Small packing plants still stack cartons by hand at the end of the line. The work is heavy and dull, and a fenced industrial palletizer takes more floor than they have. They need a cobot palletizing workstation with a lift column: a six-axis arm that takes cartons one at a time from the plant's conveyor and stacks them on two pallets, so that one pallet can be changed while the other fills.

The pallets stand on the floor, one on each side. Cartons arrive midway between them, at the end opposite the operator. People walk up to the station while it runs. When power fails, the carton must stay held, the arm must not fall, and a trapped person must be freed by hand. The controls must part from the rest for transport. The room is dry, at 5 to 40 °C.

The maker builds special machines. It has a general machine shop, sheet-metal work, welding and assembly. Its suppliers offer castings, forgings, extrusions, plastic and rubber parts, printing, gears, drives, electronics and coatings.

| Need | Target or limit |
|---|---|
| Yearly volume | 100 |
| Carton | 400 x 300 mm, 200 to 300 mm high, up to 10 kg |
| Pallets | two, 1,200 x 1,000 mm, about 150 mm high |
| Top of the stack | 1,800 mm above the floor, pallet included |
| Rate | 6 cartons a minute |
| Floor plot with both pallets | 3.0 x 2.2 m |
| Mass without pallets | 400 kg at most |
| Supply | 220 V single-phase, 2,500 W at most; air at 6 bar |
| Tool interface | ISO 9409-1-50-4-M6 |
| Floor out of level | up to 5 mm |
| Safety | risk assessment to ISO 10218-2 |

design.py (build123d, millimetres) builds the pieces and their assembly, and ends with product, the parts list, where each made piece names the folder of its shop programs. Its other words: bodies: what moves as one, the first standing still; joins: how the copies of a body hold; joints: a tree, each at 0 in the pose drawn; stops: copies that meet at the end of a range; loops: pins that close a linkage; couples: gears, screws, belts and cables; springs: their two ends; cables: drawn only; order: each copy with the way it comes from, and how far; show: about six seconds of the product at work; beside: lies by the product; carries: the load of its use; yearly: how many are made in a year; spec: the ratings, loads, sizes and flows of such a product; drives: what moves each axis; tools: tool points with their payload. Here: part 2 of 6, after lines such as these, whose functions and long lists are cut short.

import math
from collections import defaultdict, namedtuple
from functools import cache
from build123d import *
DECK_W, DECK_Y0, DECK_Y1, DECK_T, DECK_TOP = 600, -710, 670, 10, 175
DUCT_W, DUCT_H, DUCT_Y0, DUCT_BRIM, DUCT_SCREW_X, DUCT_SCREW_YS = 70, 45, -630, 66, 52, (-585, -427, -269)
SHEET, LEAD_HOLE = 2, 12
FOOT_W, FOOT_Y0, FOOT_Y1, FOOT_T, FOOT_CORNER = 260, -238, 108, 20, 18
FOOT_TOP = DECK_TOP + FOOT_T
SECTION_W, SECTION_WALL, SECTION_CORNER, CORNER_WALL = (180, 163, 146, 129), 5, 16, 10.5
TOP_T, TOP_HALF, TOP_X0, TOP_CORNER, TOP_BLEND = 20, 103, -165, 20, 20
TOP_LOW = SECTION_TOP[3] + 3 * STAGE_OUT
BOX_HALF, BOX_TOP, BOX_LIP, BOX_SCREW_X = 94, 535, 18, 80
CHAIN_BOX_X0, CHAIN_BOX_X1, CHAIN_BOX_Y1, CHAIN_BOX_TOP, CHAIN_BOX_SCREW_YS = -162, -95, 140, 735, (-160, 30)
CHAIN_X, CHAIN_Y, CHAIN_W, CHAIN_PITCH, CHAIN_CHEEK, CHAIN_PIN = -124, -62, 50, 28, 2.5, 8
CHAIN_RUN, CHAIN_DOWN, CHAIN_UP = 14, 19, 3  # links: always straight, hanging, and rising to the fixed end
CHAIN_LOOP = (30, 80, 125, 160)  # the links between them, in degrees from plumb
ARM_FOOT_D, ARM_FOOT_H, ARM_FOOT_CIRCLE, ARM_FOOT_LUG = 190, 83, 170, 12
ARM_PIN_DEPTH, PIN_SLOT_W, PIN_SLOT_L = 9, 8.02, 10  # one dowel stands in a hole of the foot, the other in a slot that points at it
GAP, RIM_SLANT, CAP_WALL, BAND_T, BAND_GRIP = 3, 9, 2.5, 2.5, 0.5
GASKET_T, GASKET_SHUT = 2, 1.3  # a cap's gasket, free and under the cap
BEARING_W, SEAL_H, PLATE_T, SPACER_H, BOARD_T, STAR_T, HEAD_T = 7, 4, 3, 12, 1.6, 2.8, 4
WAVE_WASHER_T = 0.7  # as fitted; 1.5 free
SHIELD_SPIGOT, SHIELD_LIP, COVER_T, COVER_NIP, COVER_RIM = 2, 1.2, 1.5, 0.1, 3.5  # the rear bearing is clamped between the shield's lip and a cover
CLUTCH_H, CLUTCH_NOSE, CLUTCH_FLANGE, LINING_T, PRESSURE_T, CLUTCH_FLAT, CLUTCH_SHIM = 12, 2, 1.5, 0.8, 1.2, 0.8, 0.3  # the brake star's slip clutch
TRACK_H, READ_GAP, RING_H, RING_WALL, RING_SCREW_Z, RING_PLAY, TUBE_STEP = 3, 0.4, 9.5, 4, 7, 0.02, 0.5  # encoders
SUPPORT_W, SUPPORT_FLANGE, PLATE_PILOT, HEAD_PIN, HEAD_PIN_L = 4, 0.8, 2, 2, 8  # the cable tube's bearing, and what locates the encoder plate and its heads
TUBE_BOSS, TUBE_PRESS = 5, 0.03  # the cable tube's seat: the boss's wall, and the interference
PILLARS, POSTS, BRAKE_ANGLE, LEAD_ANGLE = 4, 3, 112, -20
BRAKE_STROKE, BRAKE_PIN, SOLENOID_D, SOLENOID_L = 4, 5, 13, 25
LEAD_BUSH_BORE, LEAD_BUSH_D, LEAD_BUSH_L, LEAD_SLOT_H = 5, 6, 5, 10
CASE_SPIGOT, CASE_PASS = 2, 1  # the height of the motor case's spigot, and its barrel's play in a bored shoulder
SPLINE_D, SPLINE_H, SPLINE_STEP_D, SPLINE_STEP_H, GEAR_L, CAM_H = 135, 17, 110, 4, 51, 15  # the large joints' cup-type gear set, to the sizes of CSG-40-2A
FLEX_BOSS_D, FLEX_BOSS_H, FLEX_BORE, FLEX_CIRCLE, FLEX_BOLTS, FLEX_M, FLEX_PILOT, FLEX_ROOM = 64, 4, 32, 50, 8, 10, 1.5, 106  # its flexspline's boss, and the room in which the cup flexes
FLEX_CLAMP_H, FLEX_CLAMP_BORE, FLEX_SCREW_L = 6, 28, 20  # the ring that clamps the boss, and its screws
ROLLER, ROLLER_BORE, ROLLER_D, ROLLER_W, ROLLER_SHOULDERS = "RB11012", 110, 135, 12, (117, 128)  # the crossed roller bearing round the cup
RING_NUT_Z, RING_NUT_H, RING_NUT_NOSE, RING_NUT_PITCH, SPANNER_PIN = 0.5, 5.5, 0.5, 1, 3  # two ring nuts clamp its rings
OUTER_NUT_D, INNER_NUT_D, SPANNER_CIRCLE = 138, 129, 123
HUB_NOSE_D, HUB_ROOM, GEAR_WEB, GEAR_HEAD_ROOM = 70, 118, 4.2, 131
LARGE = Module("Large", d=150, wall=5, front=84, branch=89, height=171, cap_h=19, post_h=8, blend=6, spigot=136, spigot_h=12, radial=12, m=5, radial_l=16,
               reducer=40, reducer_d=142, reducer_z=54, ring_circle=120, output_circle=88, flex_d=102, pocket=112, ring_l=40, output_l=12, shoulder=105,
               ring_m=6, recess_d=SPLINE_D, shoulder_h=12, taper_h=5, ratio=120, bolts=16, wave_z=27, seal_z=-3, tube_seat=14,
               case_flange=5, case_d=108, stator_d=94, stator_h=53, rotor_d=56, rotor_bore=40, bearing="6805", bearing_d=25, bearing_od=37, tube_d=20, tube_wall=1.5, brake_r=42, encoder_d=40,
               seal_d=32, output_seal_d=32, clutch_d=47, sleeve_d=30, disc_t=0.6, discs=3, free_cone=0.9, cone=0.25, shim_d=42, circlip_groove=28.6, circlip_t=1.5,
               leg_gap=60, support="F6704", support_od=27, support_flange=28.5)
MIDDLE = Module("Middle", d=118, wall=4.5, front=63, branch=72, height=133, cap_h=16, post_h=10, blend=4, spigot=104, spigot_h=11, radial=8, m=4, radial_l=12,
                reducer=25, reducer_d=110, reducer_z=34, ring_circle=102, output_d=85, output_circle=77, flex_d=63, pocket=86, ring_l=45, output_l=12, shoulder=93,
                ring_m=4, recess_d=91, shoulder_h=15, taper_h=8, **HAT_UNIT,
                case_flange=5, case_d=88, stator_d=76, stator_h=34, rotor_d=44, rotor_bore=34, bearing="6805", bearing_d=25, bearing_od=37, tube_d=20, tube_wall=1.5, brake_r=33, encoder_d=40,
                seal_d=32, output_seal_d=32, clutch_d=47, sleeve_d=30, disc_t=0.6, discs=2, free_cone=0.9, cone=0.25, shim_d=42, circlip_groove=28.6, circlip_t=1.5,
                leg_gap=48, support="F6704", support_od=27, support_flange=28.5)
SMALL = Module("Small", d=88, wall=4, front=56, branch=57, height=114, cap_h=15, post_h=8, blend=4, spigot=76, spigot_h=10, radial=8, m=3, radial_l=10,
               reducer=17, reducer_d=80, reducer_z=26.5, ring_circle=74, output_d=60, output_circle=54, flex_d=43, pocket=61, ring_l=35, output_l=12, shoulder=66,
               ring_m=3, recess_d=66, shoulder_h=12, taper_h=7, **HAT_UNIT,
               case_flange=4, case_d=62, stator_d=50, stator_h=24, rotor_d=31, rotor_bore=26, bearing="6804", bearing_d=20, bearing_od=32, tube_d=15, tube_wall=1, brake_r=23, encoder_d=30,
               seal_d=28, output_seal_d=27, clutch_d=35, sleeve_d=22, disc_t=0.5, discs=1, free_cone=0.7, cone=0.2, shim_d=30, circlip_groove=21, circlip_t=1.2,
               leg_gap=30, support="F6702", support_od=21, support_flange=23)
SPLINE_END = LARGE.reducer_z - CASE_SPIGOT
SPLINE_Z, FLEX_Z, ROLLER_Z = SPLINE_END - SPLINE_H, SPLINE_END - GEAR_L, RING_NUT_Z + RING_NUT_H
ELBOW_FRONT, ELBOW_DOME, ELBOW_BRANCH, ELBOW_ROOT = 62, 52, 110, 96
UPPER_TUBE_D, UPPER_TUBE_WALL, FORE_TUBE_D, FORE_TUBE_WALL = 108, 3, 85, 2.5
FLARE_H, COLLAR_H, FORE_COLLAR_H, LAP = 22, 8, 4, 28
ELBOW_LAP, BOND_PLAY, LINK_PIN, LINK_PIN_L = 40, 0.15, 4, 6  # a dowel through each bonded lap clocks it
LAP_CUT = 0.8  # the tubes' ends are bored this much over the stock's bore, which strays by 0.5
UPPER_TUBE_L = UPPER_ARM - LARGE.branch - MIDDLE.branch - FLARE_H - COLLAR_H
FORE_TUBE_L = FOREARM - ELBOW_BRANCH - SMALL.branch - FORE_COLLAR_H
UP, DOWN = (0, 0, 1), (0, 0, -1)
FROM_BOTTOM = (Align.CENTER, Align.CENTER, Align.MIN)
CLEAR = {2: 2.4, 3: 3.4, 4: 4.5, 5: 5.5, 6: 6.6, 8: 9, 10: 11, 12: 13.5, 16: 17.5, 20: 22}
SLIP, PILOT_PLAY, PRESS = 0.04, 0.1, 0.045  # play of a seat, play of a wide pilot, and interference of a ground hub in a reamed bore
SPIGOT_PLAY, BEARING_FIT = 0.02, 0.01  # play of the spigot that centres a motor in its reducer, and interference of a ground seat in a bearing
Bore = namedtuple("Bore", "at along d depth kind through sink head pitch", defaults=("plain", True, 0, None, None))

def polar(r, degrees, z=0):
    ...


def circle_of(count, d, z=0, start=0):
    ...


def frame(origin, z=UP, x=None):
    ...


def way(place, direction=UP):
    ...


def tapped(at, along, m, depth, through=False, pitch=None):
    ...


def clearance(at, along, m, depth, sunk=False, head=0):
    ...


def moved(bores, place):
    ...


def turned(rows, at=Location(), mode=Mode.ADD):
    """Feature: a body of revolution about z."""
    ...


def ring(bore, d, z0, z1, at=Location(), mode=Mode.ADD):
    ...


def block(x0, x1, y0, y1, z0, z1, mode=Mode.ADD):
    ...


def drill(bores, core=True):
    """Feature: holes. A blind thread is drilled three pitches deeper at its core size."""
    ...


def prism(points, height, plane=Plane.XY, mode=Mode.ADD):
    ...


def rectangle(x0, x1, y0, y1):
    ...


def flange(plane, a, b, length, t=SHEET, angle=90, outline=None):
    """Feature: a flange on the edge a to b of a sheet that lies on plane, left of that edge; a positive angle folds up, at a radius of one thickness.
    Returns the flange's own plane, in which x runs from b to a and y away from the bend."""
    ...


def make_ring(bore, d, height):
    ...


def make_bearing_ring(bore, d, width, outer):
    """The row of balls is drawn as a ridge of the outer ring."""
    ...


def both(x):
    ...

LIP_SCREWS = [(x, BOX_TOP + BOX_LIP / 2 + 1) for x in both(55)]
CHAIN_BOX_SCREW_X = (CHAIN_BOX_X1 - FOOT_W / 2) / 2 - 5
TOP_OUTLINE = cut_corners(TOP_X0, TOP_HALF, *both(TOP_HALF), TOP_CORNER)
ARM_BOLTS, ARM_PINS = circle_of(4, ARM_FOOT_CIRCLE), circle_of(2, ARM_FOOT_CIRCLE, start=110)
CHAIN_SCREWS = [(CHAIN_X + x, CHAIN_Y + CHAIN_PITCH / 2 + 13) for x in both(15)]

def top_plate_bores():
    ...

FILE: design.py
@cache
def make_top_plate():
    with BuildPart() as plate:
        prism(TOP_OUTLINE, TOP_T)
        fillet(plate.edges().filter_by(Axis.Z), TOP_BLEND)
        drill(top_plate_bores())
    return plate.part


@cache
def make_motor_box():
    """Front, top and right side of the box; the chain box closes its left."""
    t, back, y0 = SHEET, -SECTION_W[0] / 2, FOOT_Y0 - SHEET
    front = Plane(origin=(0, y0, 0), x_dir=(-1, 0, 0), z_dir=(0, 1, 0))
    with BuildPart() as box:
        prism(rectangle(-BOX_HALF + 2 * t, BOX_HALF, DECK_TOP + 1, BOX_TOP - 2 * t), t, front)
        flange(front, (-BOX_HALF + 2 * t, BOX_TOP - 2 * t - 0.5), (-BOX_HALF + 2 * t, FOOT_TOP + 0.5), back - y0 - 2 * t)
        reach = back - y0 - 4 * t
        top = flange(front, (BOX_HALF, BOX_TOP - 2 * t), (-BOX_HALF + 2 * t, BOX_TOP - 2 * t), reach)
        flange(top, (2 * BOX_HALF - 2 * t - 20, reach), (16, reach), BOX_LIP - t, angle=-90)
        block(*both(DUCT_W / 2 - 4), y0, FOOT_Y0, DECK_TOP, DECK_TOP + DUCT_H - 3, Mode.SUBTRACT)
        drill([*(clearance((x, y0, DECK_TOP + FOOT_T / 2), (0, 1, 0), 5, t) for x in both(BOX_SCREW_X)), *(clearance((x, back - t, z), (0, 1, 0), 4, t) for x, z in LIP_SCREWS)])
    return box.part


def chain_links():
    """Where each link stands, from the top plate round the loop to the fixed end; its z points to the next."""
    headings = [0] * (CHAIN_RUN + CHAIN_DOWN) + list(CHAIN_LOOP) + [180] * (CHAIN_UP + 1)
    pin, links = Vector(CHAIN_X, CHAIN_Y, TOP_LOW - CHAIN_PITCH / 2), []
    for heading in headings:
        links.append(frame(pin, Vector(DOWN).rotate(Axis.X, heading), (1, 0, 0)))
        pin += way(links[-1]) * CHAIN_PITCH
    return links


CHAIN_LINKS = chain_links()
CHAIN_END = CHAIN_LINKS[-1]
CHAIN_END_SCREWS = [(CHAIN_END.position.Y + y, CHAIN_END.position.Z + 24) for y in (29, 44)]
CHAIN_BOX_WAY = (-205, 250, 44)  # y, z and size of the cables' way into the motor box


@cache
def make_chain_box():
    """The outer wall with both ends and the floor; the inner wall is welded in."""
    t, y0, depth = SHEET, FOOT_Y0 - SHEET, CHAIN_BOX_X1 - CHAIN_BOX_X0 - SHEET
    wall = Plane(origin=(CHAIN_BOX_X0, 0, 0), x_dir=(0, 1, 0), z_dir=(1, 0, 0))
    corners = rectangle(y0 + 2 * t, CHAIN_BOX_Y1 - 2 * t, FOOT_TOP + 2 * t, CHAIN_BOX_TOP)
    with BuildPart() as box:
        prism(corners, t, wall)
        for k in (0, 1, 3):
            flange(wall, corners[k], corners[(k + 1) % 4], depth - 2 * t)
        drill([*(clearance((CHAIN_BOX_SCREW_X, y, FOOT_TOP + t), DOWN, 6, t) for y in CHAIN_BOX_SCREW_YS), *(clearance((CHAIN_BOX_X0, *p), (1, 0, 0), 4, t) for p in CHAIN_END_SCREWS)])
    return box.part


@cache
def make_chain_box_wall():
    y, z, d = CHAIN_BOX_WAY
    with BuildPart() as wall:
        block(CHAIN_BOX_X1 - SHEET, CHAIN_BOX_X1, FOOT_Y0 - SHEET, CHAIN_BOX_Y1, FOOT_TOP, CHAIN_BOX_TOP)
        drill([Bore((CHAIN_BOX_X1, y, z), (-1, 0, 0), d, SHEET)])
    return wall.part


def chain_cheeks(inner):
    """Feature: a link's outer cheeks with their holes, or its inner cheeks with their pins."""
    half, z = CHAIN_PITCH / 2, CHAIN_PITCH * inner
    for side in both(1):
        face = frame((side * CHAIN_W / 2, 0, z), (-side, 0, 0), (0, 0, -1 if inner else 1))
        depth = (CHAIN_CHEEK + 0.1) * inner
        ring(0, CHAIN_PITCH - 0.2, depth, depth + CHAIN_CHEEK, face)
        prism(rectangle(0, half, *both(half - 0.1)), CHAIN_CHEEK, Plane(face).offset(depth))
        ring(0, CHAIN_PIN + 0.2 * (not inner), 0, CHAIN_CHEEK + 0.1, face, Mode.ADD if inner else Mode.SUBTRACT)


@cache
def make_chain_link():
    half = CHAIN_PITCH / 2
    with BuildPart() as link:
        chain_cheeks(False)
        chain_cheeks(True)
        for y in (-half, half - 3):
            block(*both(CHAIN_W / 2), y, y + 3, half - 4, half + 4)
    return link.part


@cache
def make_chain_run():
    """The moving end's bracket with the links under it, which never bend and are drawn as one"""
    half = CHAIN_PITCH / 2
    with BuildPart() as run:
        add([make_chain_link().moved(at) for at in CHAIN_LINKS[:CHAIN_RUN]])
        for x in (CHAIN_X - CHAIN_W / 2 + 1, CHAIN_X + CHAIN_W / 2 - 4):
            block(x, x + 3, CHAIN_Y - 5, CHAIN_Y + 5, TOP_LOW - CHAIN_RUN * CHAIN_PITCH + 2, TOP_LOW)
        for x in (CHAIN_X - CHAIN_W / 2, CHAIN_X + CHAIN_W / 2 - 5):
            block(x, x + 5, CHAIN_Y - half, CHAIN_Y + half, TOP_LOW - half, TOP_LOW)
        block(CHAIN_X - CHAIN_W / 2, CHAIN_X + CHAIN_W / 2, CHAIN_Y + half - 1, CHAIN_Y + half + 22, TOP_LOW - 5, TOP_LOW)
        drill([clearance((x, y, TOP_LOW - 5), UP, 5, 5) for x, y in CHAIN_SCREWS])
    return run.part


CHAIN_END_L = 36
CHAIN_STUDS = [frame((0, CHAIN_PITCH / 2, z), (0, 1, 0)) for z in (17, 30)]  # in the last link


@cache
def make_chain_end():
    """The last link; it hangs on the two studs of the bracket."""
    half = CHAIN_PITCH / 2
    with BuildPart() as end:
        chain_cheeks(False)
        block(*both(CHAIN_W / 2), half - 3, half, half - 4, CHAIN_END_L)
        for at in CHAIN_STUDS:
            ring(0, CHAIN_PIN + 0.2, -3, 0, at, Mode.SUBTRACT)
    return end.part


CHAIN_BRACKET_BORES = moved([tapped((CHAIN_BOX_X0 + SHEET, *p), (1, 0, 0), 4, 6, True) for p in CHAIN_END_SCREWS], CHAIN_END.inverse())


@cache
def make_chain_bracket():
    half, wall = CHAIN_PITCH / 2, CHAIN_BOX_X0 + SHEET - CHAIN_X
    with BuildPart() as bracket:
        block(wall, 12, half + 0.1, half + 5, half, CHAIN_END_L)
        block(wall, wall + 6, half + 0.1, half + 38, half, CHAIN_END_L)
        for at in CHAIN_STUDS:
            turned([(0, -5), (12, -5), (12, -3.1), (CHAIN_PIN, -3.1), (CHAIN_PIN, 1), (0, 1)], at)
        drill(CHAIN_BRACKET_BORES)
    return bracket.part

# ================================================================ joint modules
# A socket takes the spigot of an output flange or end ring. Its own z points out of its mouth, from its face.
def radial_places(s):
    """The screws round a socket, each with its z outward from the rebate."""
    return [frame(p, (p[0], p[1], 0)) for p in circle_of(s.radial, s.rebate_d, -s.spigot_h / 2 - 0.5, 180 / s.radial)]


def socket_bores(s, at=Location()):
    return moved([b for p in radial_places(s) for b in moved([clearance((0, 0, 0), DOWN, s.m, (s.rebate_d - s.spigot) / 2, sunk=True)], p)], at)


def spigot_bores(s, at=Location()):
    wall = (s.rebate_d - s.spigot) / 2
    return moved([b for p in radial_places(s) for b in moved([tapped((0, 0, -wall), DOWN, s.m, (s.spigot - s.pocket) / 2, True)], p)], at)


def socket_rows(s, z, inner):
    """Rows of a turned socket whose face lies at z, from the rebate over the face to the floor."""
    return [(s.rebate_d, z - s.rebate_h), (s.rebate_d, z, 0.3), (s.spigot, z, 0.5), (s.spigot, z - s.spigot_h), (inner, z - s.spigot_h)]


def machine_socket(s, at):
    """Feature: bore and rebate of a socket in a casting."""
    turned([(0, 1), (s.spigot + 1, 1), (s.spigot + 1, 0), (s.spigot, -0.5), (s.spigot, -s.spigot_h), (0, -s.spigot_h)], at, Mode.SUBTRACT)
    ring(s.rebate_d, s.d + 2 * s.blend + 4, -s.rebate_h, 1, at, Mode.SUBTRACT)
    drill(socket_bores(s, at))


def socket_room(s, length, inside):
    """Rows of the cast hollow behind a socket whose face lies at z = length."""
    neck = s.spigot - 6
    return [(inside, length - s.spigot_h - 5 - (inside - neck) / 2), (neck, length - s.spigot_h - 5), (neck, length + 20), (0, length + 20)]


def branch_frame(z, x=0):
    return frame((x, 0, z), (1, 0, 0), DOWN)


def rim_plane(s, lift=0):
    return Plane(origin=(0, 0, s.rim_z + lift), x_dir=(0, 1, 0), z_dir=Vector(UP).rotate(Axis.Y, -RIM_SLANT))


def blend_branch(part, radius):
    fillet([e for e in part.edges() if e.geom_type not in (GeomType.LINE, GeomType.CIRCLE)], radius)


@cache
def housing_skin(s, stock=0):
    """Barrel and branch, blended; stock lengthens all three ends."""
    with BuildPart() as skin:
        ring(0, s.d, -stock, s.height + stock, Rot(0, 0, 180))
        ring(0, s.branch_d, 0, s.branch + stock, branch_frame(s.front))
        blend_branch(skin, s.blend)
    return skin.part


@cache
def housing_room(s):
    """The hollow as cast; the ring that takes the reducer's screws runs on across the branch."""
    root = (s.inside, s.taper_end, 2.5) if s is LARGE else (s.inside, s.taper_end)
    with BuildPart() as room:
        turned([(0, 0), (s.branch_d - 2 * s.wall - 1, 0), *socket_room(s, s.branch, s.branch_d - 2 * s.wall - 1)], branch_frame(s.front))
        ring(0, s.d - 1, -1, s.taper_end + 1, Rot(0, 0, 180), Mode.SUBTRACT)
        turned([(0, -20), (s.reducer_d - 4, -20), (s.reducer_d - 4, s.seat_z - 2, 3), (s.shoulder, s.seat_z - 2), (s.shoulder, s.shoulder_end), root, (s.inside, s.height + 20), (0, s.height + 20)], Rot(0, 0, 180))
    return room.part


def ring_screws(s, z=0):
    return circle_of(s.bolts, s.ring_circle, z, 180 / s.bolts)


def case_dowel(s, z):
    """The dowel that clocks the motor, so that its leads and the cable notch face the branch."""
    return (-s.ring_circle / 2, 0, z)


def housing_bores(s):
    depth = s.taper_end - s.seat_z if s is LARGE else s.ring_l + s.m + 2 - s.seat_z
    return [*(tapped(p, UP, s.ring_m, depth, s is LARGE) for p in ring_screws(s, s.seat_z)), Bore(case_dowel(s, s.seat_z), UP, 3.2, 5, through=False)]


@cache
def make_housing(s):
    with BuildPart() as housing:
        add(housing_skin(s))
        add(housing_room(s), mode=Mode.SUBTRACT)
        split(bisect_by=rim_plane(s, -GASKET_SHUT), keep=Keep.BOTTOM)
        turned([(0, 0), (s.reducer_d + 1, 0), (s.reducer_d, 0.5), (s.reducer_d, s.seat_z), (0, s.seat_z)], mode=Mode.SUBTRACT)
        if s is LARGE:
            ring(0, s.case_d + CASE_PASS, s.seat_z, s.taper_end, mode=Mode.SUBTRACT)
        machine_socket(s, branch_frame(s.front, s.branch))
        drill(housing_bores(s))
    return housing.part


def post_points(s, z=0):
    return circle_of(POSTS, s.post_circle, z, 60)


def cap_seat(s):
    return s.board_z + BOARD_T + s.post_h


@cache
def make_cap(s):
    edge = 6.5
    with BuildPart() as cap:
        for inset, mode in ((0, Mode.ADD), (CAP_WALL, Mode.SUBTRACT)):
            with BuildSketch(Plane.XZ) as half:
                Polygon(*rectangle(0, s.d / 2 - inset, s.front, s.height - inset), align=None)
                fillet(half.vertices().group_by(Axis.Y)[-1].sort_by(Axis.X)[-1], edge - inset)
            revolve(half.sketch, Axis.Z, mode=mode)
        split(bisect_by=rim_plane(s), keep=Keep.TOP)
        for p in post_points(s):
            ring(0, 9, cap_seat(s), s.height - 1.5, Pos(p))
        drill([Bore(p, DOWN, CLEAR[3], s.height - cap_seat(s), head=(6.2, s.height - cap_seat(s) - 3)) for p in post_points(s, s.height)])
    return cap.part


@cache
def make_cap_gasket(s):
    """Oval like the slanted rim, whose slope lies along its y; drawn free."""
    oval = round(s.d / math.cos(math.radians(RIM_SLANT)) - s.d, 1)
    with BuildPart() as gasket:
        with BuildSketch():
            SlotCenterToCenter(oval, s.d - 0.6, rotation=90)
            SlotCenterToCenter(oval, s.inside, rotation=90, mode=Mode.SUBTRACT)
        extrude(amount=GASKET_T)
    return gasket.part


def reducer_output_bores(s):
    return [tapped(p, UP, s.m, 12) for p in circle_of(s.bolts, s.output_circle)]


def race_z(s):
    return (s.m + s.reducer_z - 3) / 2


@cache
def make_reducer_ring(s):
    """Outer ring of the crossed roller bearing, with the hat-shaped flexspline and the recess that centres the motor."""
    top, race = s.reducer_z, race_z(s)
    with BuildPart() as part:
        turned([(s.output_d + 0.1, s.m + 1), (s.reducer_d - SLIP, s.m + 1, 0.5), (s.reducer_d - SLIP, top, 0.5), (s.recess_d, top, 0.3), (s.recess_d, top - 2.5), (s.flex_d - 1.2, top - 2.5), (s.flex_d - 1.2, s.wave_z),
                (s.flex_d - 0.1, s.wave_z), (s.flex_d - 0.1, top - 4), (s.output_d + 0.1, top - 4), (s.output_d + 0.1, race + 3), (s.output_d + 6.1, race), (s.output_d + 0.1, race - 3)])
        drill([clearance(p, DOWN, s.m, top) for p in ring_screws(s, top)])
    return part.part


@cache
def make_reducer_output(s):
    """Inner ring of the crossed roller bearing, with the circular spline."""
    top, race = s.reducer_z - 4.5, race_z(s)
    with BuildPart() as part:
        turned([(s.flex_d, 0, 0.3), (s.output_d, 0), (s.output_d, race - 3), (s.output_d + 6, race), (s.output_d, race + 3), (s.output_d, top), (s.flex_d, top)])
        drill(reducer_output_bores(s), core=False)
    return part.part


@cache
def make_wave_generator(s):
    cam, end = s.wave_z + s.flex_d / 7, s.wave_end
    with BuildPart() as part:
        turned([(s.hub, s.wave_z), (s.flex_d - 1.3, s.wave_z), (s.flex_d - 1.3, cam), (s.hub + 8, cam), (s.hub + 8, end), (s.hub, end, 0.3)])
    return part.part


def case_profile(s):
    """Its spigot centres it in the reducer; its nose reaches into the flexspline with the shaft seal and the front bearing, which floats on a wave washer."""
    z, seat, floor, nose, spigot, washer = s.reducer_z, s.stator_z + 5, s.bearing_z + BEARING_W, s.bearing_od + 6, s.recess_d - SPIGOT_PLAY, s.bearing_z - WAVE_WASHER_T
    return [(s.seal_d - 3, s.nose_z), (nose, s.nose_z, 0.5), (nose, z - CASE_SPIGOT), (spigot, z - CASE_SPIGOT, 0.4), (spigot, z), (s.reducer_d - 0.3, z, 0.5), (s.reducer_d - 0.3, s.seat_z, 0.5), (s.case_d, s.seat_z),
            (s.case_d, s.case_end, 0.5), (s.stator_d, s.case_end, 0.5), (s.stator_d, seat), (s.stator_d - 3, seat), (s.stator_d - 3, floor), (s.bearing_od, floor, 0.5), (s.bearing_od, washer),
            (s.seal_d, washer, 0.3), (s.seal_d, s.nose_z + 1), (s.seal_d - 3, s.nose_z + 1)]


def pillar_points(s, z=0):
    return circle_of(PILLARS, s.pillar_circle, z, 45)


def shield_screws(s, z):
    return circle_of(PILLARS, s.pillar_circle, z)


def case_bores(s):
    thick = s.case_flange + CASE_SPIGOT * (s.ring_circle < s.recess_d)
    return [*(clearance(p, DOWN, s.ring_m, thick) for p in ring_screws(s, s.seat_z)), *(tapped(p, DOWN, 3, 8) for p in shield_screws(s, s.case_end)),
            Bore(case_dowel(s, s.seat_z - thick), UP, 3, thick, "ream")]


def lead_slot(s, inner, z0, z1):
    """Feature: an open slot for the phase leads, with a round end at this radius."""
    with BuildSketch(Plane.XY.offset(z0)) as slot:
        SlotCenterPoint(polar(s.case_d / 2 + 1, LEAD_ANGLE)[:2], polar(inner, LEAD_ANGLE)[:2], LEAD_BUSH_D)
    extrude(slot.sketch, z1 - z0, mode=Mode.SUBTRACT)


@cache
def make_motor_case(s):
    """The stator's leads drop into the slot in its rim and rise within its outline, so that nothing of them meets the housing's shoulder."""
    with BuildPart() as case:
        turned(case_profile(s))
        lead_slot(s, s.stator_d / 2 - 1, s.case_end - LEAD_SLOT_H, s.case_end)
        drill(case_bores(s))
    return case.part


@cache
def make_stator(s):
    with BuildPart() as stator:
        ring(s.rotor_d + 1, s.stator_d - SLIP, s.stator_z + 5, s.stator_z + s.stator_h - 5)
        turned([(s.rotor_d + 3, s.stator_z, 1.5), (s.stator_d - 4, s.stator_z, 1.5), (s.stator_d - 4, s.stator_z + s.stator_h, 1.5), (s.rotor_d + 3, s.stator_z + s.stator_h, 1.5)])
    return stator.part


@cache
def make_rotor(s):
    with BuildPart() as rotor:
        ring(s.rotor_bore, s.rotor_d, s.stator_z + 5, s.stator_z + s.stator_h - 5)
    return rotor.part


def rotor_shaft_seats(s):
    """The ground diameters: of wave generator and clutch, of the bearings and the shaft seal, and of output seal and encoder ring. Both seals' tracks are hardened."""
    return s.hub + PRESS, s.bearing_d + BEARING_FIT, s.hub - SLIP

def rotor_shaft_profile(s):
    """From the front: the output seal's journal, the seats of wave generator, seal and bearing, magnets, rear bearing, clutch and encoder ring."""
    (hub, seat, journal), magnets = rotor_shaft_seats(s), s.rotor_bore - SLIP
    shoulder, bore, front, seat_end, clutch_end = s.abutment, s.tube_d + 1, s.bearing_z + BEARING_W, s.cover_z - 0.3, s.clutch_z + CLUTCH_H
    return [(bore, s.seal_z + 0.5), (journal, s.seal_z + 0.5, 0.4), (journal, s.wave_z - 0.3), (hub, s.wave_z), (hub, s.wave_end), (seat, s.wave_end, 0.2), (seat, front), (shoulder, front), (shoulder, s.stator_z + 2), (s.rotor_bore + 3, s.stator_z + 2),
            (s.rotor_bore + 3, s.stator_z + 5), (magnets, s.stator_z + 5), (magnets, s.stator_z + s.stator_h - 4, 0.5), (shoulder, s.stator_z + s.stator_h - 4), (shoulder, s.rear_z), (seat, s.rear_z), (seat, seat_end, 0.2),
            (hub, seat_end), (hub, clutch_end - 0.3), (journal, clutch_end), (journal, clutch_end + TRACK_H, 0.4), (bore, clutch_end + TRACK_H)]


@cache
def make_rotor_shaft(s):
    with BuildPart() as shaft:
        turned(rotor_shaft_profile(s))
    return shaft.part


def shield_profile(s):
    """A cup: its spigot centres it in the case, and its wall centres the encoder plate."""
    z, lip, d = s.case_end, s.rear_z - SHIELD_LIP, s.case_d - SLIP
    return [(s.bearing_od - 3, lip), (s.bearing_od + 4, lip, 0.3), (s.bearing_od + 4, s.rear_z), (s.stator_d - SLIP, s.rear_z, 0.5), (s.stator_d - SLIP, z), (d, z), (d, s.plate_z, 0.5), (s.stator_d, s.plate_z),
            (s.stator_d, s.floor_z), (s.bearing_od, s.floor_z, 0.5), (s.bearing_od, s.rear_z), (s.bearing_od - 3, s.rear_z)]


def cover_screws(s, z):
    return circle_of(3, s.cover_circle, z, BRAKE_ANGLE - 60)


def shield_bores(s):
    return [*(clearance(p, DOWN, 3, s.floor_z - s.case_end) for p in shield_screws(s, s.floor_z)), *(tapped(p, DOWN, 3, s.floor_z - s.rear_z, True) for p in cover_screws(s, s.floor_z)),
            *(tapped(p, DOWN, 3, 8) for p in pillar_points(s, s.plate_z))]


@cache
def make_end_shield(s):
    """Two wide slots leave four legs of the cup's wall."""
    with BuildPart() as shield:
        turned(shield_profile(s))
        with PolarLocations(0, 2, angular_range=180), Locations((0, 0, s.floor_z)):
            Box(s.d, s.leg_gap, s.plate_z - s.floor_z, align=FROM_BOTTOM, mode=Mode.SUBTRACT)
        lead_slot(s, s.lead_r, s.case_end, s.floor_z)
        drill(shield_bores(s))
    return shield.part


@cache
def make_bearing_cover(s):
    """It clamps the rear bearing's outer ring, which takes the reducer's thrust of up to 226 N both ways; the clutch hub holds the inner ring against the shaft's shoulder."""
    with BuildPart() as cover:
        ring(s.bearing_od - 3, s.cover_circle + 2 * COVER_RIM, 0, COVER_T)
        drill([clearance(p, DOWN, 3, COVER_T) for p in cover_screws(s, COVER_T)])
    return cover.part


# The star slips between two linings, so that a pin that drops at speed brakes the joint and doesn't stop it dead. To DIN 2092 the disc springs press with 458, 305 and 119 N:
# at a friction of 0.25 the three sizes hold 540, 300 and 84 Nm at the joint, over the drives' peaks and under the reducers' momentary 1530, 369 and 143 Nm.
# The springs work on the flat of their curve, so that 0.2 of wear leaves J2 490 Nm against its load of 290. The shim under the circlip is picked from 0.1 to 0.5 to set the cone.
# Without power a joint can so be forced round to free a person; J1 holds no weight, so it has one disc spring of the three and slips at 180 Nm. Heights are from the underside of the clutch hub's flange
STAR_Z = CLUTCH_FLANGE + LINING_T
PRESSURE_Z = STAR_Z + STAR_T + LINING_T
DISC_Z = PRESSURE_Z + PRESSURE_T
CUT_PLAY = 0.3  # of a laser-cut bore on the hub's sleeve
J1_DISCS = 1
CLUTCH_SPACER = (LARGE.discs - J1_DISCS) * LARGE.disc_t  # it stands in for the disc springs that J1 leaves out


def circlip_z(s):
    return DISC_Z + s.cone + s.discs * s.disc_t + CLUTCH_SHIM


def circlip_groove(s):
    """Its diameter."""
    return s.circlip_groove, circlip_z(s) - 0.1, circlip_z(s) + s.circlip_t


def clutch_hub_profile(s):
    return [(s.hub, -CLUTCH_NOSE, 0.3), (s.abutment, -CLUTCH_NOSE), (s.abutment, 0), (s.clutch_d, 0, 0.3), (s.clutch_d, CLUTCH_FLANGE), (s.sleeve_d, CLUTCH_FLANGE), (s.sleeve_d, CLUTCH_H, 0.3), (s.hub, CLUTCH_H)]


@cache
def make_clutch_hub(s):
    """Its nose bears on the rear bearing's inner ring; its two flats turn the pressure plate."""
    groove, z0, z1 = circlip_groove(s)
    with BuildPart() as hub:
        turned(clutch_hub_profile(s))
        ring(groove, s.clutch_d, z0, z1, mode=Mode.SUBTRACT)
        with Locations([(0, y, STAR_Z + STAR_T) for y in both(s.sleeve_d / 2)]):
            Box(s.sleeve_d, 2 * CLUTCH_FLAT, CLUTCH_H, align=FROM_BOTTOM, mode=Mode.SUBTRACT)
    return hub.part


@cache
def make_clutch_lining(s):
    return make_ring(s.sleeve_d + CUT_PLAY, s.clutch_d, LINING_T)


@cache
def make_pressure_plate(s):
    with BuildPart() as plate:
        with BuildSketch() as bore:
            Circle((s.sleeve_d + CUT_PLAY) / 2)
            Rectangle(s.clutch_d, s.sleeve_d - 2 * CLUTCH_FLAT + 0.2, mode=Mode.INTERSECT)
        ring(0, s.clutch_d, 0, PRESSURE_T)
        extrude(bore.sketch, PRESSURE_T, mode=Mode.SUBTRACT)
    return plate.part


def disc_spring_sizes(s):
    return s.clutch_d - 0.5, s.sleeve_d + 0.5


@cache
def make_disc_spring(s):
    """As fitted."""
    d, bore = disc_spring_sizes(s)
    with BuildPart() as spring:
        turned([(d, 0), (d, s.disc_t), (bore, s.cone + s.disc_t), (bore, s.cone)])
    return spring.part


@cache
def make_brake_star(s, thickness=STAR_T):
    with BuildPart() as star:
        with BuildSketch():
            Circle(s.clutch_d / 2)
            with PolarLocations(0, 6):
                Polygon((0, -4), (s.brake_r + 1, -2.5), (s.brake_r + 1, 2.5), (0, 4), align=None)
            Circle((s.sleeve_d + CUT_PLAY) / 2, mode=Mode.SUBTRACT)
        extrude(amount=thickness)
    return star.part


HEAD_L, HEAD_HOLE, HEAD_PIN_AT, HEAD_PITCH = 10, 7, 3, 10


def head_points(s, at, z=0):
    """The two holes that stand this far from the heads' reading face."""
    return [(-s.head_r - at, y, z) for y in both(HEAD_PITCH / 2)]


# The large boards are screwed down on an insulating pad and a block, which take the bridge's heat to the encoder plate and so to the housing
HEAT_X, HEAT_Y, HEAT_W, HEAT_L, THERMAL_PAD_T = -7.5, -42, 35, 40, 0.5
HEAT_H = SPACER_H - THERMAL_PAD_T
HEAT_FEET, HEAT_CLAMPS = [(x, 0) for x in both(10)], [(0, y) for y in both(16)]  # the block's screws from the plate, and from the board
HEAT_BORES = [tapped((x, y, HEAT_H), DOWN, 3, HEAT_H, True) for x, y in HEAT_FEET + HEAT_CLAMPS]


def heat_screws(s, points, z=0):
    return [(HEAT_X + x, HEAT_Y + y, z) for x, y in points if s is LARGE]


@cache
def make_heat_block():
    with BuildPart() as part:
        Box(HEAT_W, HEAT_L, HEAT_H, align=FROM_BOTTOM)
        drill(HEAT_BORES)
    return part.part


@cache
def make_thermal_pad():
    with BuildPart() as pad:
        Box(HEAT_W + 2, HEAT_L + 2, THERMAL_PAD_T, align=FROM_BOTTOM)
        drill([clearance((x, y, 0), UP, 3, THERMAL_PAD_T) for x, y in HEAT_CLAMPS])
    return pad.part


def encoder_plate_bores(s):
    return [*(tapped(p, UP, 3, PLATE_PILOT + PLATE_T, True) for p in post_points(s, -PLATE_PILOT)), tapped(polar(s.brake_r, BRAKE_ANGLE), UP, 10, PLATE_T, True, 1),
            *(clearance(p, UP, 3, PLATE_T) for p in heat_screws(s, HEAT_FEET)),
            *(clearance(p, UP, 3, PLATE_T) for p in pillar_points(s)), *(clearance(p, UP, 2, PLATE_T) for p in head_points(s, HEAD_HOLE)), *(Bore(p, UP, HEAD_PIN, PLATE_T, "ream") for p in head_points(s, HEAD_PIN_AT))]


def cable_notch(s):
    """The way past the encoder plate and the board, on the branch's side: its floor and half its width."""
    return s.case_d / 2 - 6, 14 if s is SMALL else 22


def notched_disc(s):
    """Sketch: the outline of an encoder plate or driver board."""
    floor, half = cable_notch(s)
    with BuildSketch() as disc:
        Circle(s.plate_d / 2)
        with Locations((floor + s.d / 2, 0)):
            RectangleRounded(s.d, 2 * half, 3, mode=Mode.SUBTRACT)
    return disc.sketch


@cache
def make_encoder_plate(s):
    """Its recess is a pilot on the end shield's legs; the bearing's seat and the heads' dowels are true to it."""
    with BuildPart() as plate:
        extrude(notched_disc(s), PLATE_T)
        extrude(notched_disc(s), -PLATE_PILOT)
        turned([(0, -PLATE_PILOT), (s.case_d + 0.6, -PLATE_PILOT), (s.case_d, 0.3 - PLATE_PILOT), (s.case_d, 0), (s.support_od, 0), (s.support_od, PLATE_T), (0, PLATE_T)], mode=Mode.SUBTRACT)
        drill(encoder_plate_bores(s))
    return plate.part


@cache
def make_support_bearing(s):
    """The flanged outer ring of the bearing that carries the cable tube next to the absolute ring."""
    with BuildPart() as part:
        add(make_bearing_ring(s.tube_d, s.support_od, SUPPORT_W, True))
        ring(s.support_od - 1, s.support_flange, SUPPORT_W - SUPPORT_FLANGE, SUPPORT_W)
    return part.part


HEAD_BORES = [(HEAD_HOLE, y, HEAD_T) for y in both(HEAD_PITCH / 2)]


@cache
def make_read_head(threaded):
    with BuildPart() as head:
        block(0, HEAD_L, -8, 8, 0, HEAD_T)
        drill([*(Bore(p, DOWN, 2 if threaded else CLEAR[2], HEAD_T) for p in HEAD_BORES), *(Bore((HEAD_PIN_AT, y, z), DOWN, HEAD_PIN + RING_PLAY, HEAD_T) for _, y, z in HEAD_BORES)])
    return head.part


def ring_bore(s):
    return s.tube_d - TUBE_STEP


def ring_screw(s):
    return tapped((ring_bore(s) / 2 + RING_WALL, 0, RING_SCREW_Z), (-1, 0, 0), 3, RING_WALL, True)


@cache
def make_output_ring(s):
    """The head reads the rim of its track. Its hub stands on the cable tube's shoulder and is held by a set screw, so that the joint comes apart."""
    with BuildPart() as part:
        ring(ring_bore(s) + RING_PLAY, s.encoder_d, 0, TRACK_H)
        ring(ring_bore(s) + RING_PLAY, ring_bore(s) + 2 * RING_WALL, 0, RING_H)
        drill([ring_screw(s)])
    return part.part


# At 48 V and 0.8 A the solenoid pulls 2.1 N over its open 4 mm, against the spring's 0.5 N; pulled in, 1 W holds the spring's 1.3 N
BRAKE_SPRING = dict(wire=0.4, outer=6.4, active_coils=6, free_length=11.5, fitted_length=5)
PLUNGER_D, PLUNGER_TOP, PLUNGER_L, PIN_OUT, E_CLIP_T = 6, 20, 10, 10.1, 0.7


@cache
def make_solenoid():
    """Tubular pull solenoid with an M10 x 1 nose, which guides the brake pin."""
    top, floor = PLATE_T + SOLENOID_L, PLUNGER_TOP - PLUNGER_L - BRAKE_STROKE
    with BuildPart() as solenoid:
        turned([(BRAKE_PIN + 0.1, 0), (10, 0), (10, PLATE_T), (SOLENOID_D, PLATE_T), (SOLENOID_D, top, 0.5), (0, top), (0, PLUNGER_TOP), (PLUNGER_D + 0.1, PLUNGER_TOP), (PLUNGER_D + 0.1, floor), (BRAKE_PIN + 0.1, floor)])
    return solenoid.part


@cache
def make_brake_pin():
    """The solenoid's plunger, drawn pulled in, with the groove for the spring's E-clip."""
    seat, neck = -BRAKE_SPRING["fitted_length"], PLUNGER_TOP - PLUNGER_L
    with BuildPart() as pin:
        turned([(0, -PIN_OUT), (BRAKE_PIN, -PIN_OUT, 0.5), (BRAKE_PIN, neck), (PLUNGER_D, neck), (PLUNGER_D, PLUNGER_TOP), (0, PLUNGER_TOP)])
        ring(4, PLUNGER_D, seat - E_CLIP_T, seat + 0.05, mode=Mode.SUBTRACT)
    return pin.part


@cache
def make_brake_spring():
    return make_ring(BRAKE_SPRING["outer"] - 2 * BRAKE_SPRING["wire"], BRAKE_SPRING["outer"], BRAKE_SPRING["fitted_length"])


def board_ways(s):
    """The cable tube's and the solenoid's way through the board: x, y and diameter."""
    return [(0, 0, s.tube_d + 3), (*polar(s.brake_r, BRAKE_ANGLE)[:2], SOLENOID_D + 1)]


def board_screws(s, z=0):
    return [*post_points(s, z), *heat_screws(s, HEAT_CLAMPS, z)]


@cache
def make_driver_board(s):
    with BuildPart() as board:
        extrude(notched_disc(s), BOARD_T)
        drill([*(Bore((x, y, BOARD_T), DOWN, d, BOARD_T) for x, y, d in board_ways(s)), *(Bore(p, DOWN, 3.2, BOARD_T) for p in board_screws(s, BOARD_T))])
        pegs = [(x - SOCKET_PEG, y, BOARD_T) for x, y, kind in LYING_SOCKETS[s].values() if kind == "Micro-Fit"]
        if pegs:
            drill([Bore(p, DOWN, 3, BOARD_T) for p in pegs])
    return board.part


SOCKET_H, SOCKET_PEG = 4, 4.6  # a lying socket: from the board to its middle, and from a Micro-Fit's mouth to its peg
MR60_PITCH, MR60_W, MR60_L, MR60_H = 6.2, 20.5, 18, 8.5  # the large boards' motor socket, MR60PW-M
# The sockets that lie and face +x: the mouth's x and y, and the kind. XT60 and MR60 take 2.5 mm2 and 30 A, MR30 15 A; Micro-Fit 3.0 two 0.75 mm2 a pole, and the bus pair
LYING_SOCKETS = {
    LARGE: {"tube": (-30, 0, "XT60 inlet"), "branch": (31, 18, "XT60 outlet"), "motor": (32.5, -37.5, "MR60")},
    MIDDLE: {"tube": (-16.5, 0, "Micro-Fit"), "branch": (21, 22, "XT60 inlet"), "motor": (21, -18, "MR30")},
    SMALL: {"tube": (-14, 0, "Micro-Fit"), "branch": (13, 18, "Micro-Fit"), "motor": (8, -18, "Micro-Fit")},
}
# The small sockets that stand at the rim, by their angles
RIM_SOCKETS = {s: {"brake": 88, "rotor encoder": 140, "output encoder": 160, **more} for s, more in ((LARGE, {"tube bus": 200, "branch bus": 35}), (MIDDLE, {"branch bus": 75}), (SMALL, {"tool": 272}))}


def rim_socket(s, name, aside=0):
    """Its middle, or a place along its row of pins."""
    angle = RIM_SOCKETS[s][name]
    return tuple(Vector(polar(s.plate_d / 2 - 6, angle)) + Vector(polar(aside, angle + 90)))[:2]


WEB, TUBE_LIP = 5, 1


def tube_sizes(s):
    """The cable tube's bore, and its outside as ground."""
    return s.tube_d - 2 * s.tube_wall, s.tube_d + BEARING_FIT


def output_flange_profile(s):
    """Its boss holds the seal that runs on the rotor shaft's end; the cable tube is pressed into its bore as far as a lip."""
    low, boss, top, end = -GAP - s.spigot_h, s.output_seal_d + 6, s.seal_z + SEAL_H, -s.tube_seat - TUBE_LIP
    lip, seat = tube_sizes(s)[0], tube_sizes(s)[1] - TUBE_PRESS
    return [(s.pocket, low, 0.5), (s.spigot - PILOT_PLAY, low, 0.5), (s.spigot - PILOT_PLAY, 0, 0.5), (s.flex_d - SLIP, 0), (s.flex_d - SLIP, 3, 0.5), (boss, 3), (boss, top, 0.5), (s.output_seal_d, top, 0.5), (s.output_seal_d, s.seal_z),
            (seat, s.seal_z, 0.5), (seat, -s.tube_seat), (lip, -s.tube_seat), (lip, end, 0.5), (s.pocket, end)]


def flange_trench(s):
    """The room for the screws' heads, round the cable tube's boss: its two diameters."""
    return s.tube_d + 2 * TUBE_BOSS, s.pocket, -s.tube_seat - TUBE_LIP, -WEB


def output_flange_bores(s):
    return [*(clearance((*b.at[:2], -WEB), UP, s.m, WEB) for b in reducer_output_bores(s)), *spigot_bores(s, Pos(0, 0, -GAP))]


@cache
def make_output_flange(s):
    with BuildPart() as part:
        turned(output_flange_profile(s))
        ring(*flange_trench(s), mode=Mode.SUBTRACT)
        drill(output_flange_bores(s))
    return part.part


def cable_tube_profile(s):
    bore, d = tube_sizes(s)
    return [(bore, -s.tube_seat), (d, -s.tube_seat, 0.3), (d, s.ring_z), (ring_bore(s), s.ring_z), (ring_bore(s), s.tube_end, 0.2), (bore, s.tube_end)]


@cache
def make_cable_tube(s):
    with BuildPart() as tube:
        turned(cable_tube_profile(s))
    return tube.part


@cache
def make_wear_ring(s):
    return make_ring(s.spigot + 0.6, s.d, GAP - 0.5)


@cache
def make_flat_ring(s):
    """Its bore is as made: it is stretched onto the rebate."""
    return make_ring(s.rebate_d - 2 * BAND_GRIP, s.d, s.rebate_h)


# ---------------------------------------------------------------- the large joints' gear head: a cup-type gear set inside a crossed roller bearing
FLEX_END, ROLLER_END, HUB_FLOOR, HUB_LOW = SPLINE_END - 1, ROLLER_Z + ROLLER_W, FLEX_Z + FLEX_PILOT, -GAP - LARGE.spigot_h
HUB_END = ROLLER_END + RING_NUT_H
FLEX_SCREWS = circle_of(FLEX_BOLTS, FLEX_CIRCLE, FLEX_Z + FLEX_BOSS_H)
HUB_SCREWS = circle_of(LARGE.bolts, LARGE.output_circle, HUB_LOW + LARGE.m, 180 / LARGE.bolts)
# A ring nut's thread or its mate: whether it is an outside one, its diameter, and the z of its mouth and its end
RingThread = namedtuple("RingThread", "male d mouth end")
RING_THREADS = {"Large gear case": RingThread(False, OUTER_NUT_D, RING_NUT_Z, ROLLER_Z), "Large output hub": RingThread(True, ROLLER_BORE, HUB_END, ROLLER_END - 0.5),
                "Large outer ring nut": RingThread(True, OUTER_NUT_D, RING_NUT_H - RING_NUT_NOSE, 0), "Large inner ring nut": RingThread(False, ROLLER_BORE, 0, RING_NUT_H)}


@cache
def make_circular_spline():
    d = SPLINE_D - SPIGOT_PLAY
    with BuildPart() as spline:
        turned([(LARGE.flex_d, SPLINE_Z - SPLINE_STEP_H, 0.3), (SPLINE_STEP_D, SPLINE_Z - SPLINE_STEP_H, 0.4), (SPLINE_STEP_D, SPLINE_Z), (d, SPLINE_Z, 0.4), (d, SPLINE_END, 0.4), (LARGE.flex_d, SPLINE_END)])
        drill([clearance(p, DOWN, LARGE.ring_m, SPLINE_H) for p in ring_screws(LARGE, SPLINE_END)])
    return spline.part


@cache
def make_flexspline():
    boss, floor, inside, outside = FLEX_BOSS_D - SPIGOT_PLAY, FLEX_Z + FLEX_BOSS_H, LARGE.flex_d - 1.2, LARGE.flex_d - 0.1
    with BuildPart() as cup:
        turned([(FLEX_BORE, FLEX_Z), (boss, FLEX_Z, 0.3), (boss, floor - 0.6), (outside, floor - 0.6), (outside, FLEX_END), (inside, FLEX_END), (inside, floor), (FLEX_BORE, floor)])
        drill([clearance(p, DOWN, FLEX_M, FLEX_BOSS_H) for p in FLEX_SCREWS])
    return cup.part


FLEX_CLAMP_PROFILE = [(FLEX_CLAMP_BORE, -FLEX_PILOT, 0.3), (FLEX_BORE - PILOT_PLAY, -FLEX_PILOT, 0.5), (FLEX_BORE - PILOT_PLAY, 0), (FLEX_BOSS_D, 0, 0.5), (FLEX_BOSS_D, FLEX_CLAMP_H, 0.3), (FLEX_CLAMP_BORE, FLEX_CLAMP_H, 0.3)]
FLEX_CLAMP_BORES = [clearance((x, y, FLEX_CLAMP_H), DOWN, FLEX_M, FLEX_CLAMP_H) for x, y, _ in FLEX_SCREWS]


@cache
def make_flex_clamp():
    """Its spigot enters the flexspline's bore. It spreads the screws' force over the boss, and keeps their heads off the diaphragm."""
    with BuildPart() as clamp:
        turned(FLEX_CLAMP_PROFILE)
        drill(FLEX_CLAMP_BORES)
    return clamp.part


@cache
def make_cup_wave_generator():
    """Its hub points into the cup, and its cam is hollow round the motor case's nose."""
    s, cam = LARGE, FLEX_END - CAM_H
    with BuildPart() as part:
        turned([(s.hub, s.wave_z), (s.hub + 8, s.wave_z), (s.hub + 8, cam), (s.flex_d - 1.3, cam, 0.5), (s.flex_d - 1.3, FLEX_END), (s.bearing_od + 10, FLEX_END), (s.bearing_od + 10, s.wave_end), (s.hub, s.wave_end, 0.3)])
    return part.part


def gear_case_profile():
    """From the front: the ring nut's thread, the bearing's seat, the web under the screws' heads, and one bore that centres both the circular spline and the motor."""
    d, end, seat, web, bore = LARGE.reducer_d - PILOT_PLAY, LARGE.reducer_z - 0.3, ROLLER_Z + 1.5 * RING_NUT_PITCH, SPLINE_Z - GEAR_WEB, SPLINE_STEP_D + 0.4
    return [(OUTER_NUT_D, RING_NUT_Z, 0.3), (d, RING_NUT_Z, 0.3), (d, end, 0.5), (SPLINE_D, end, 0.3), (SPLINE_D, SPLINE_Z), (bore, SPLINE_Z, 0.5), (bore, web), (GEAR_HEAD_ROOM, web), (GEAR_HEAD_ROOM, ROLLER_END),
            (ROLLER_D, ROLLER_END), (ROLLER_D, seat, 0.5), (OUTER_NUT_D, seat)]


def gear_case_bores():
    return [clearance(p, DOWN, LARGE.ring_m, GEAR_WEB) for p in ring_screws(LARGE, SPLINE_Z)]


@cache
def make_gear_case():
    with BuildPart() as case:
        turned(gear_case_profile())
        drill(gear_case_bores())
    return case.part


def output_hub_profile():
    """Its sleeve carries the bearing round the cup; its floor centres the flexspline and holds the output seal and the cable tube; its nose centres the output flange."""
    s, nose, shoulder, journal = LARGE, HUB_NOSE_D - SLIP, ROLLER_SHOULDERS[0], ROLLER_BORE + BEARING_FIT
    lip, seat, thread = tube_sizes(s)[0], tube_sizes(s)[1] - TUBE_PRESS, RING_THREADS["Large output hub"].end
    return [(lip, HUB_LOW, 0.5), (nose, HUB_LOW, 0.5), (nose, -WEB), (shoulder, -WEB, 0.5), (shoulder, ROLLER_Z), (journal, ROLLER_Z), (journal, thread - 0.3), (ROLLER_BORE, thread), (ROLLER_BORE, HUB_END, 0.7), (FLEX_ROOM, HUB_END, 0.3),
            (FLEX_ROOM, HUB_FLOOR), (FLEX_BOSS_D, HUB_FLOOR, 0.3), (FLEX_BOSS_D, FLEX_Z), (s.output_seal_d, FLEX_Z, 0.5), (s.output_seal_d, s.seal_z), (seat, s.seal_z, 0.5), (seat, -s.tube_seat), (lip, -s.tube_seat)]


def output_hub_bores():
    return [*(tapped((x, y, HUB_LOW), UP, FLEX_M, FLEX_Z - HUB_LOW, True) for x, y, _ in FLEX_SCREWS), *(tapped((x, y, -WEB), UP, LARGE.m, HUB_FLOOR + WEB, True) for x, y, _ in HUB_SCREWS)]


@cache
def make_output_hub():
    with BuildPart() as hub:
        turned(output_hub_profile())
        drill(output_hub_bores())
    return hub.part


def hub_flange_profile():
    """Its rim reaches into the joint's gap and centres the wear ring."""
    d, top = LARGE.spigot - PILOT_PLAY, RING_NUT_Z - 1
    return [(HUB_NOSE_D, HUB_LOW, 0.5), (d, HUB_LOW, 0.5), (d, top, 0.5), (HUB_ROOM, top, 0.5), (HUB_ROOM, -WEB), (HUB_NOSE_D, -WEB, 0.5)]


def hub_flange_bores():
    return [*(clearance((x, y, HUB_LOW), UP, LARGE.m, -WEB - HUB_LOW, head=LARGE.m) for x, y, _ in HUB_SCREWS), *(b._replace(depth=b.depth + 1.5, through=False) for b in spigot_bores(LARGE, Pos(0, 0, -GAP)))]


@cache
def make_hub_flange():
    with BuildPart() as part:
        turned(hub_flange_profile())
        drill(hub_flange_bores())
    return part.part


def ring_nut_profile(outer):
    """Its nose bears on one ring of the bearing only. The outer nut's bore is a narrow gap round the hub."""
    if outer:
        back, nose = RING_NUT_H - RING_NUT_NOSE, ROLLER_D - 0.5
        return [(HUB_ROOM, 0, 0.3), (OUTER_NUT_D, 0, 0.6), (OUTER_NUT_D, back, 0.6), (nose, back), (nose, RING_NUT_H), (ROLLER_SHOULDERS[1], RING_NUT_H), (ROLLER_SHOULDERS[1], back), (HUB_ROOM, back)]
    return [(ROLLER_BORE, 0, 0.3), (ROLLER_SHOULDERS[0], 0), (ROLLER_SHOULDERS[0], RING_NUT_NOSE), (INNER_NUT_D, RING_NUT_NOSE, 0.3), (INNER_NUT_D, RING_NUT_H, 0.3), (ROLLER_BORE, RING_NUT_H, 0.3)]


SPANNER_HOLES = [Bore(p, UP, SPANNER_PIN, RING_NUT_H) for p in circle_of(6, SPANNER_CIRCLE)]


@cache
def make_ring_nut(outer):
    with BuildPart() as nut:
        turned(ring_nut_profile(outer))
        drill(SPANNER_HOLES)
    return nut.part


# ================================================================ links
ARM_FOOT_PROFILE = [(LARGE.spigot, 0, 1), (ARM_FOOT_D, 0, 1), (ARM_FOOT_D, ARM_FOOT_LUG + 4), (LARGE.d + 2, ARM_FOOT_H - LARGE.rebate_h), *socket_rows(LARGE, ARM_FOOT_H, LARGE.spigot - 6),
                    (LARGE.spigot - 6, ARM_FOOT_H - LARGE.spigot_h - 8), (LARGE.spigot, 50)]
ARM_CABLE_ANGLE, ARM_CABLE_Z, ARM_SOCKET_R, ARM_SOCKET_STUD, ARM_PLUG_DROP = 206, 24, 87, 12, 20
ARM_SOCKET = frame(polar(ARM_SOCKET_R, ARM_CABLE_ANGLE, ARM_CABLE_Z), polar(1, ARM_CABLE_ANGLE), DOWN)
ARM_PLUG_L = round(math.hypot(CHAIN_X, CHAIN_Y)) - ARM_SOCKET_R
SOCKET_SPOT = Bore(polar(ARM_FOOT_D / 2, ARM_CABLE_ANGLE, ARM_CABLE_Z), polar(-1, ARM_CABLE_ANGLE), 18.5, 29, head=(28, ARM_FOOT_D / 2 - ARM_SOCKET_R))


def arm_foot_bores():
    return [*(Bore((x, y, ARM_FOOT_H), DOWN, CLEAR[8], ARM_FOOT_H, head=(22, ARM_FOOT_H - ARM_FOOT_LUG)) for x, y, _ in ARM_BOLTS), Bore(ARM_PINS[0], UP, 8, ARM_PIN_DEPTH, "ream", False),
            tapped(tuple(ARM_SOCKET.position), SOCKET_SPOT.along, 20, 21, True, 1.5), *socket_bores(LARGE, Pos(0, 0, ARM_FOOT_H))]


def pin_slot():
    """Sketch: the slot that clocks the foot on its second dowel, whatever the dowels' distance."""
    centre = Vector(ARM_PINS[1])
    with BuildSketch() as slot:
        SlotCenterPoint(centre, centre + centre.normalized() * (PIN_SLOT_L - PIN_SLOT_W) / 2, PIN_SLOT_W)
    return slot.sketch


@cache
def make_arm_foot():
    with BuildPart() as foot:
        turned(ARM_FOOT_PROFILE)
        extrude(pin_slot(), ARM_PIN_DEPTH, mode=Mode.SUBTRACT)
        drill([SOCKET_SPOT])
        drill(arm_foot_bores())
    return foot.part


@cache
def make_arm_plug():
    """Angled plug with its coupling ring; its x points down the chain."""
    with BuildPart() as plug:
        turned([(22.1, 10), (27, 10, 0.5), (27, 30, 0.5), (23, 30), (23, ARM_PLUG_L + 12, 3), (0, ARM_PLUG_L + 12), (0, 20), (22.1, 20)])
        ring(0, 20, 0, ARM_PLUG_DROP, frame((0, 0, ARM_PLUG_L), (1, 0, 0)))
    return plug.part


def lap_bore(tube_d, tube_wall):
    return tube_d - 2 * tube_wall + LAP_CUT


def end_ring_profile(s, tube_d, tube_wall, collar):
    """Spigot, collar, and the stub that is bonded into the tube."""
    stub, bore = lap_bore(tube_d, tube_wall) - BOND_PLAY, min(tube_d - 2 * tube_wall - 6, s.pocket)
    flare = [(s.pocket, 0), (bore, collar)] if s.pocket > bore else []
    outside = [(s.branch_d, 0), (s.branch_d, 3), (tube_d, collar)] if s.branch_d > tube_d else [(tube_d, 0), (tube_d, collar)]
    inside = [(bore, collar + LAP, 0.5), *flare[::-1]] if flare else [(stub - 6, collar + LAP, 0.5), (stub - 6, (stub - 6 - bore) / 2), (bore, 0)]
    return [(s.pocket, -s.spigot_h + 0.2, 0.5), (s.spigot - PILOT_PLAY, -s.spigot_h + 0.2, 0.5), (s.spigot - PILOT_PLAY, 0), *outside, (stub, collar), (stub, collar + LAP, 1), *inside]


END_RINGS = {"Shoulder": (LARGE, UPPER_TUBE_D, UPPER_TUBE_WALL, FLARE_H), "Elbow": (MIDDLE, UPPER_TUBE_D, UPPER_TUBE_WALL, COLLAR_H), "Forearm": (SMALL, FORE_TUBE_D, FORE_TUBE_WALL, FORE_COLLAR_H)}


def link_pin(tube_d, z):
    """A dowel's hole through a bonded lap, on the side that is turned to +y in the arm."""
    side = 1 if tube_d == UPPER_TUBE_D else -1
    return Bore((side * tube_d / 2, 0, z), (-side, 0, 0), LINK_PIN + 0.1, LINK_PIN_L + 2)


def end_ring_bores(name):
    s, tube_d, _, collar = END_RINGS[name]
    return [*spigot_bores(s), link_pin(tube_d, collar + LAP / 2)]


@cache
def make_end_ring(name):
    with BuildPart() as part:
        turned(end_ring_profile(*END_RINGS[name]))
        drill(end_ring_bores(name))
    return part.part


def arm_tube_profile(d, wall, length, near_lap):
    """Both ends are faced, and bored a little deeper than their stubs."""
    lap, near, far = lap_bore(d, wall), near_lap + 0.5, length - LAP - 0.5
    return [(lap, 0, 0.3), (d, 0), (d, length), (lap, length, 0.3), (lap, far), (d - 2 * wall, far), (d - 2 * wall, near), (lap, near)]


UPPER_TUBE_PROFILE = arm_tube_profile(UPPER_TUBE_D, UPPER_TUBE_WALL, UPPER_TUBE_L, LAP)
FORE_TUBE_PROFILE = arm_tube_profile(FORE_TUBE_D, FORE_TUBE_WALL, FORE_TUBE_L, ELBOW_LAP)
UPPER_TUBE_PINS = [link_pin(UPPER_TUBE_D, z) for z in (LAP / 2, UPPER_TUBE_L - LAP / 2)]
FORE_TUBE_PINS = [link_pin(FORE_TUBE_D, z) for z in (ELBOW_LAP / 2, FORE_TUBE_L - LAP / 2)]


@cache
def make_upper_arm_tube():
    with BuildPart() as tube:
        turned(UPPER_TUBE_PROFILE)
        drill(UPPER_TUBE_PINS)
    return tube.part


@cache
def make_forearm_tube():
    with BuildPart() as tube:
        turned(FORE_TUBE_PROFILE)
        drill(FORE_TUBE_PINS)
    return tube.part


ELBOW_SOCKET, ELBOW_STUB = frame((0, 0, 0), DOWN, (1, 0, 0)), branch_frame(ELBOW_FRONT, ELBOW_BRANCH)
STUB_D, STUB_BORE = lap_bore(FORE_TUBE_D, FORE_TUBE_WALL) - BOND_PLAY, 71  # the forearm's tube is bonded straight onto the elbow
STUB_PIN = moved(FORE_TUBE_PINS[:1], ELBOW_STUB)

def domed_barrel(d, z0, dome):
    """Feature: the elbow's barrel, closed by a quarter ellipse round a small flat."""
    flat = 4
    crown = Edge.make_ellipse(d / 2 - flat, dome, Plane(origin=(-flat, 0, ELBOW_FRONT), x_dir=(-1, 0, 0), z_dir=(0, 1, 0)), 0, 90)
    sides = Wire.make_polygon([(-flat, 0, ELBOW_FRONT + dome), (0, 0, ELBOW_FRONT + dome), (0, 0, z0), (-d / 2, 0, z0), (-d / 2, 0, ELBOW_FRONT)], close=False)
    revolve(Face(Wire([crown, *sides.edges()])), Axis.Z)


def elbow_taper(inset):
    return [(0, 0), (ELBOW_ROOT - 2 * inset, 0), (FORE_TUBE_D - 2 * inset, ELBOW_BRANCH - 20)]


@cache
def elbow_skin(stock=0):
    with BuildPart() as skin:
        domed_barrel(MIDDLE.branch_d, -stock, ELBOW_DOME)
        turned([*elbow_taper(0), (FORE_TUBE_D, ELBOW_BRANCH + ELBOW_LAP + stock), (0, ELBOW_BRANCH + ELBOW_LAP + stock)], branch_frame(ELBOW_FRONT))
        fillet([e for e in skin.edges() if e.geom_type == GeomType.BSPLINE], 4)
    return skin.part


@cache
def elbow_room():
    wall, neck = MIDDLE.wall, MIDDLE.spigot - 6
    with BuildPart() as room:
        domed_barrel(MIDDLE.branch_d - 2 * wall, MIDDLE.spigot_h + 9, ELBOW_DOME - wall)
        turned([(0, -20), (neck, -20), (neck, MIDDLE.spigot_h + 5), (MIDDLE.branch_d - 2 * wall, MIDDLE.spigot_h + 9), (0, MIDDLE.spigot_h + 9)], Rot(0, 0, 180))
        turned([*elbow_taper(wall), (STUB_BORE, ELBOW_BRANCH - 10), (STUB_BORE, ELBOW_BRANCH + ELBOW_LAP + 20), (0, ELBOW_BRANCH + ELBOW_LAP + 20)], branch_frame(ELBOW_FRONT))
    return room.part


@cache
def make_elbow():
    with BuildPart() as elbow:
        add(elbow_skin())
        add(elbow_room(), mode=Mode.SUBTRACT)
        machine_socket(MIDDLE, ELBOW_SOCKET)
        turned([(STUB_D, 0), (FORE_TUBE_D + 2, 0), (FORE_TUBE_D + 2, ELBOW_LAP), (STUB_D - 2, ELBOW_LAP), (STUB_D, ELBOW_LAP - 1)], ELBOW_STUB, Mode.SUBTRACT)
        drill(STUB_PIN)
    return elbow.part
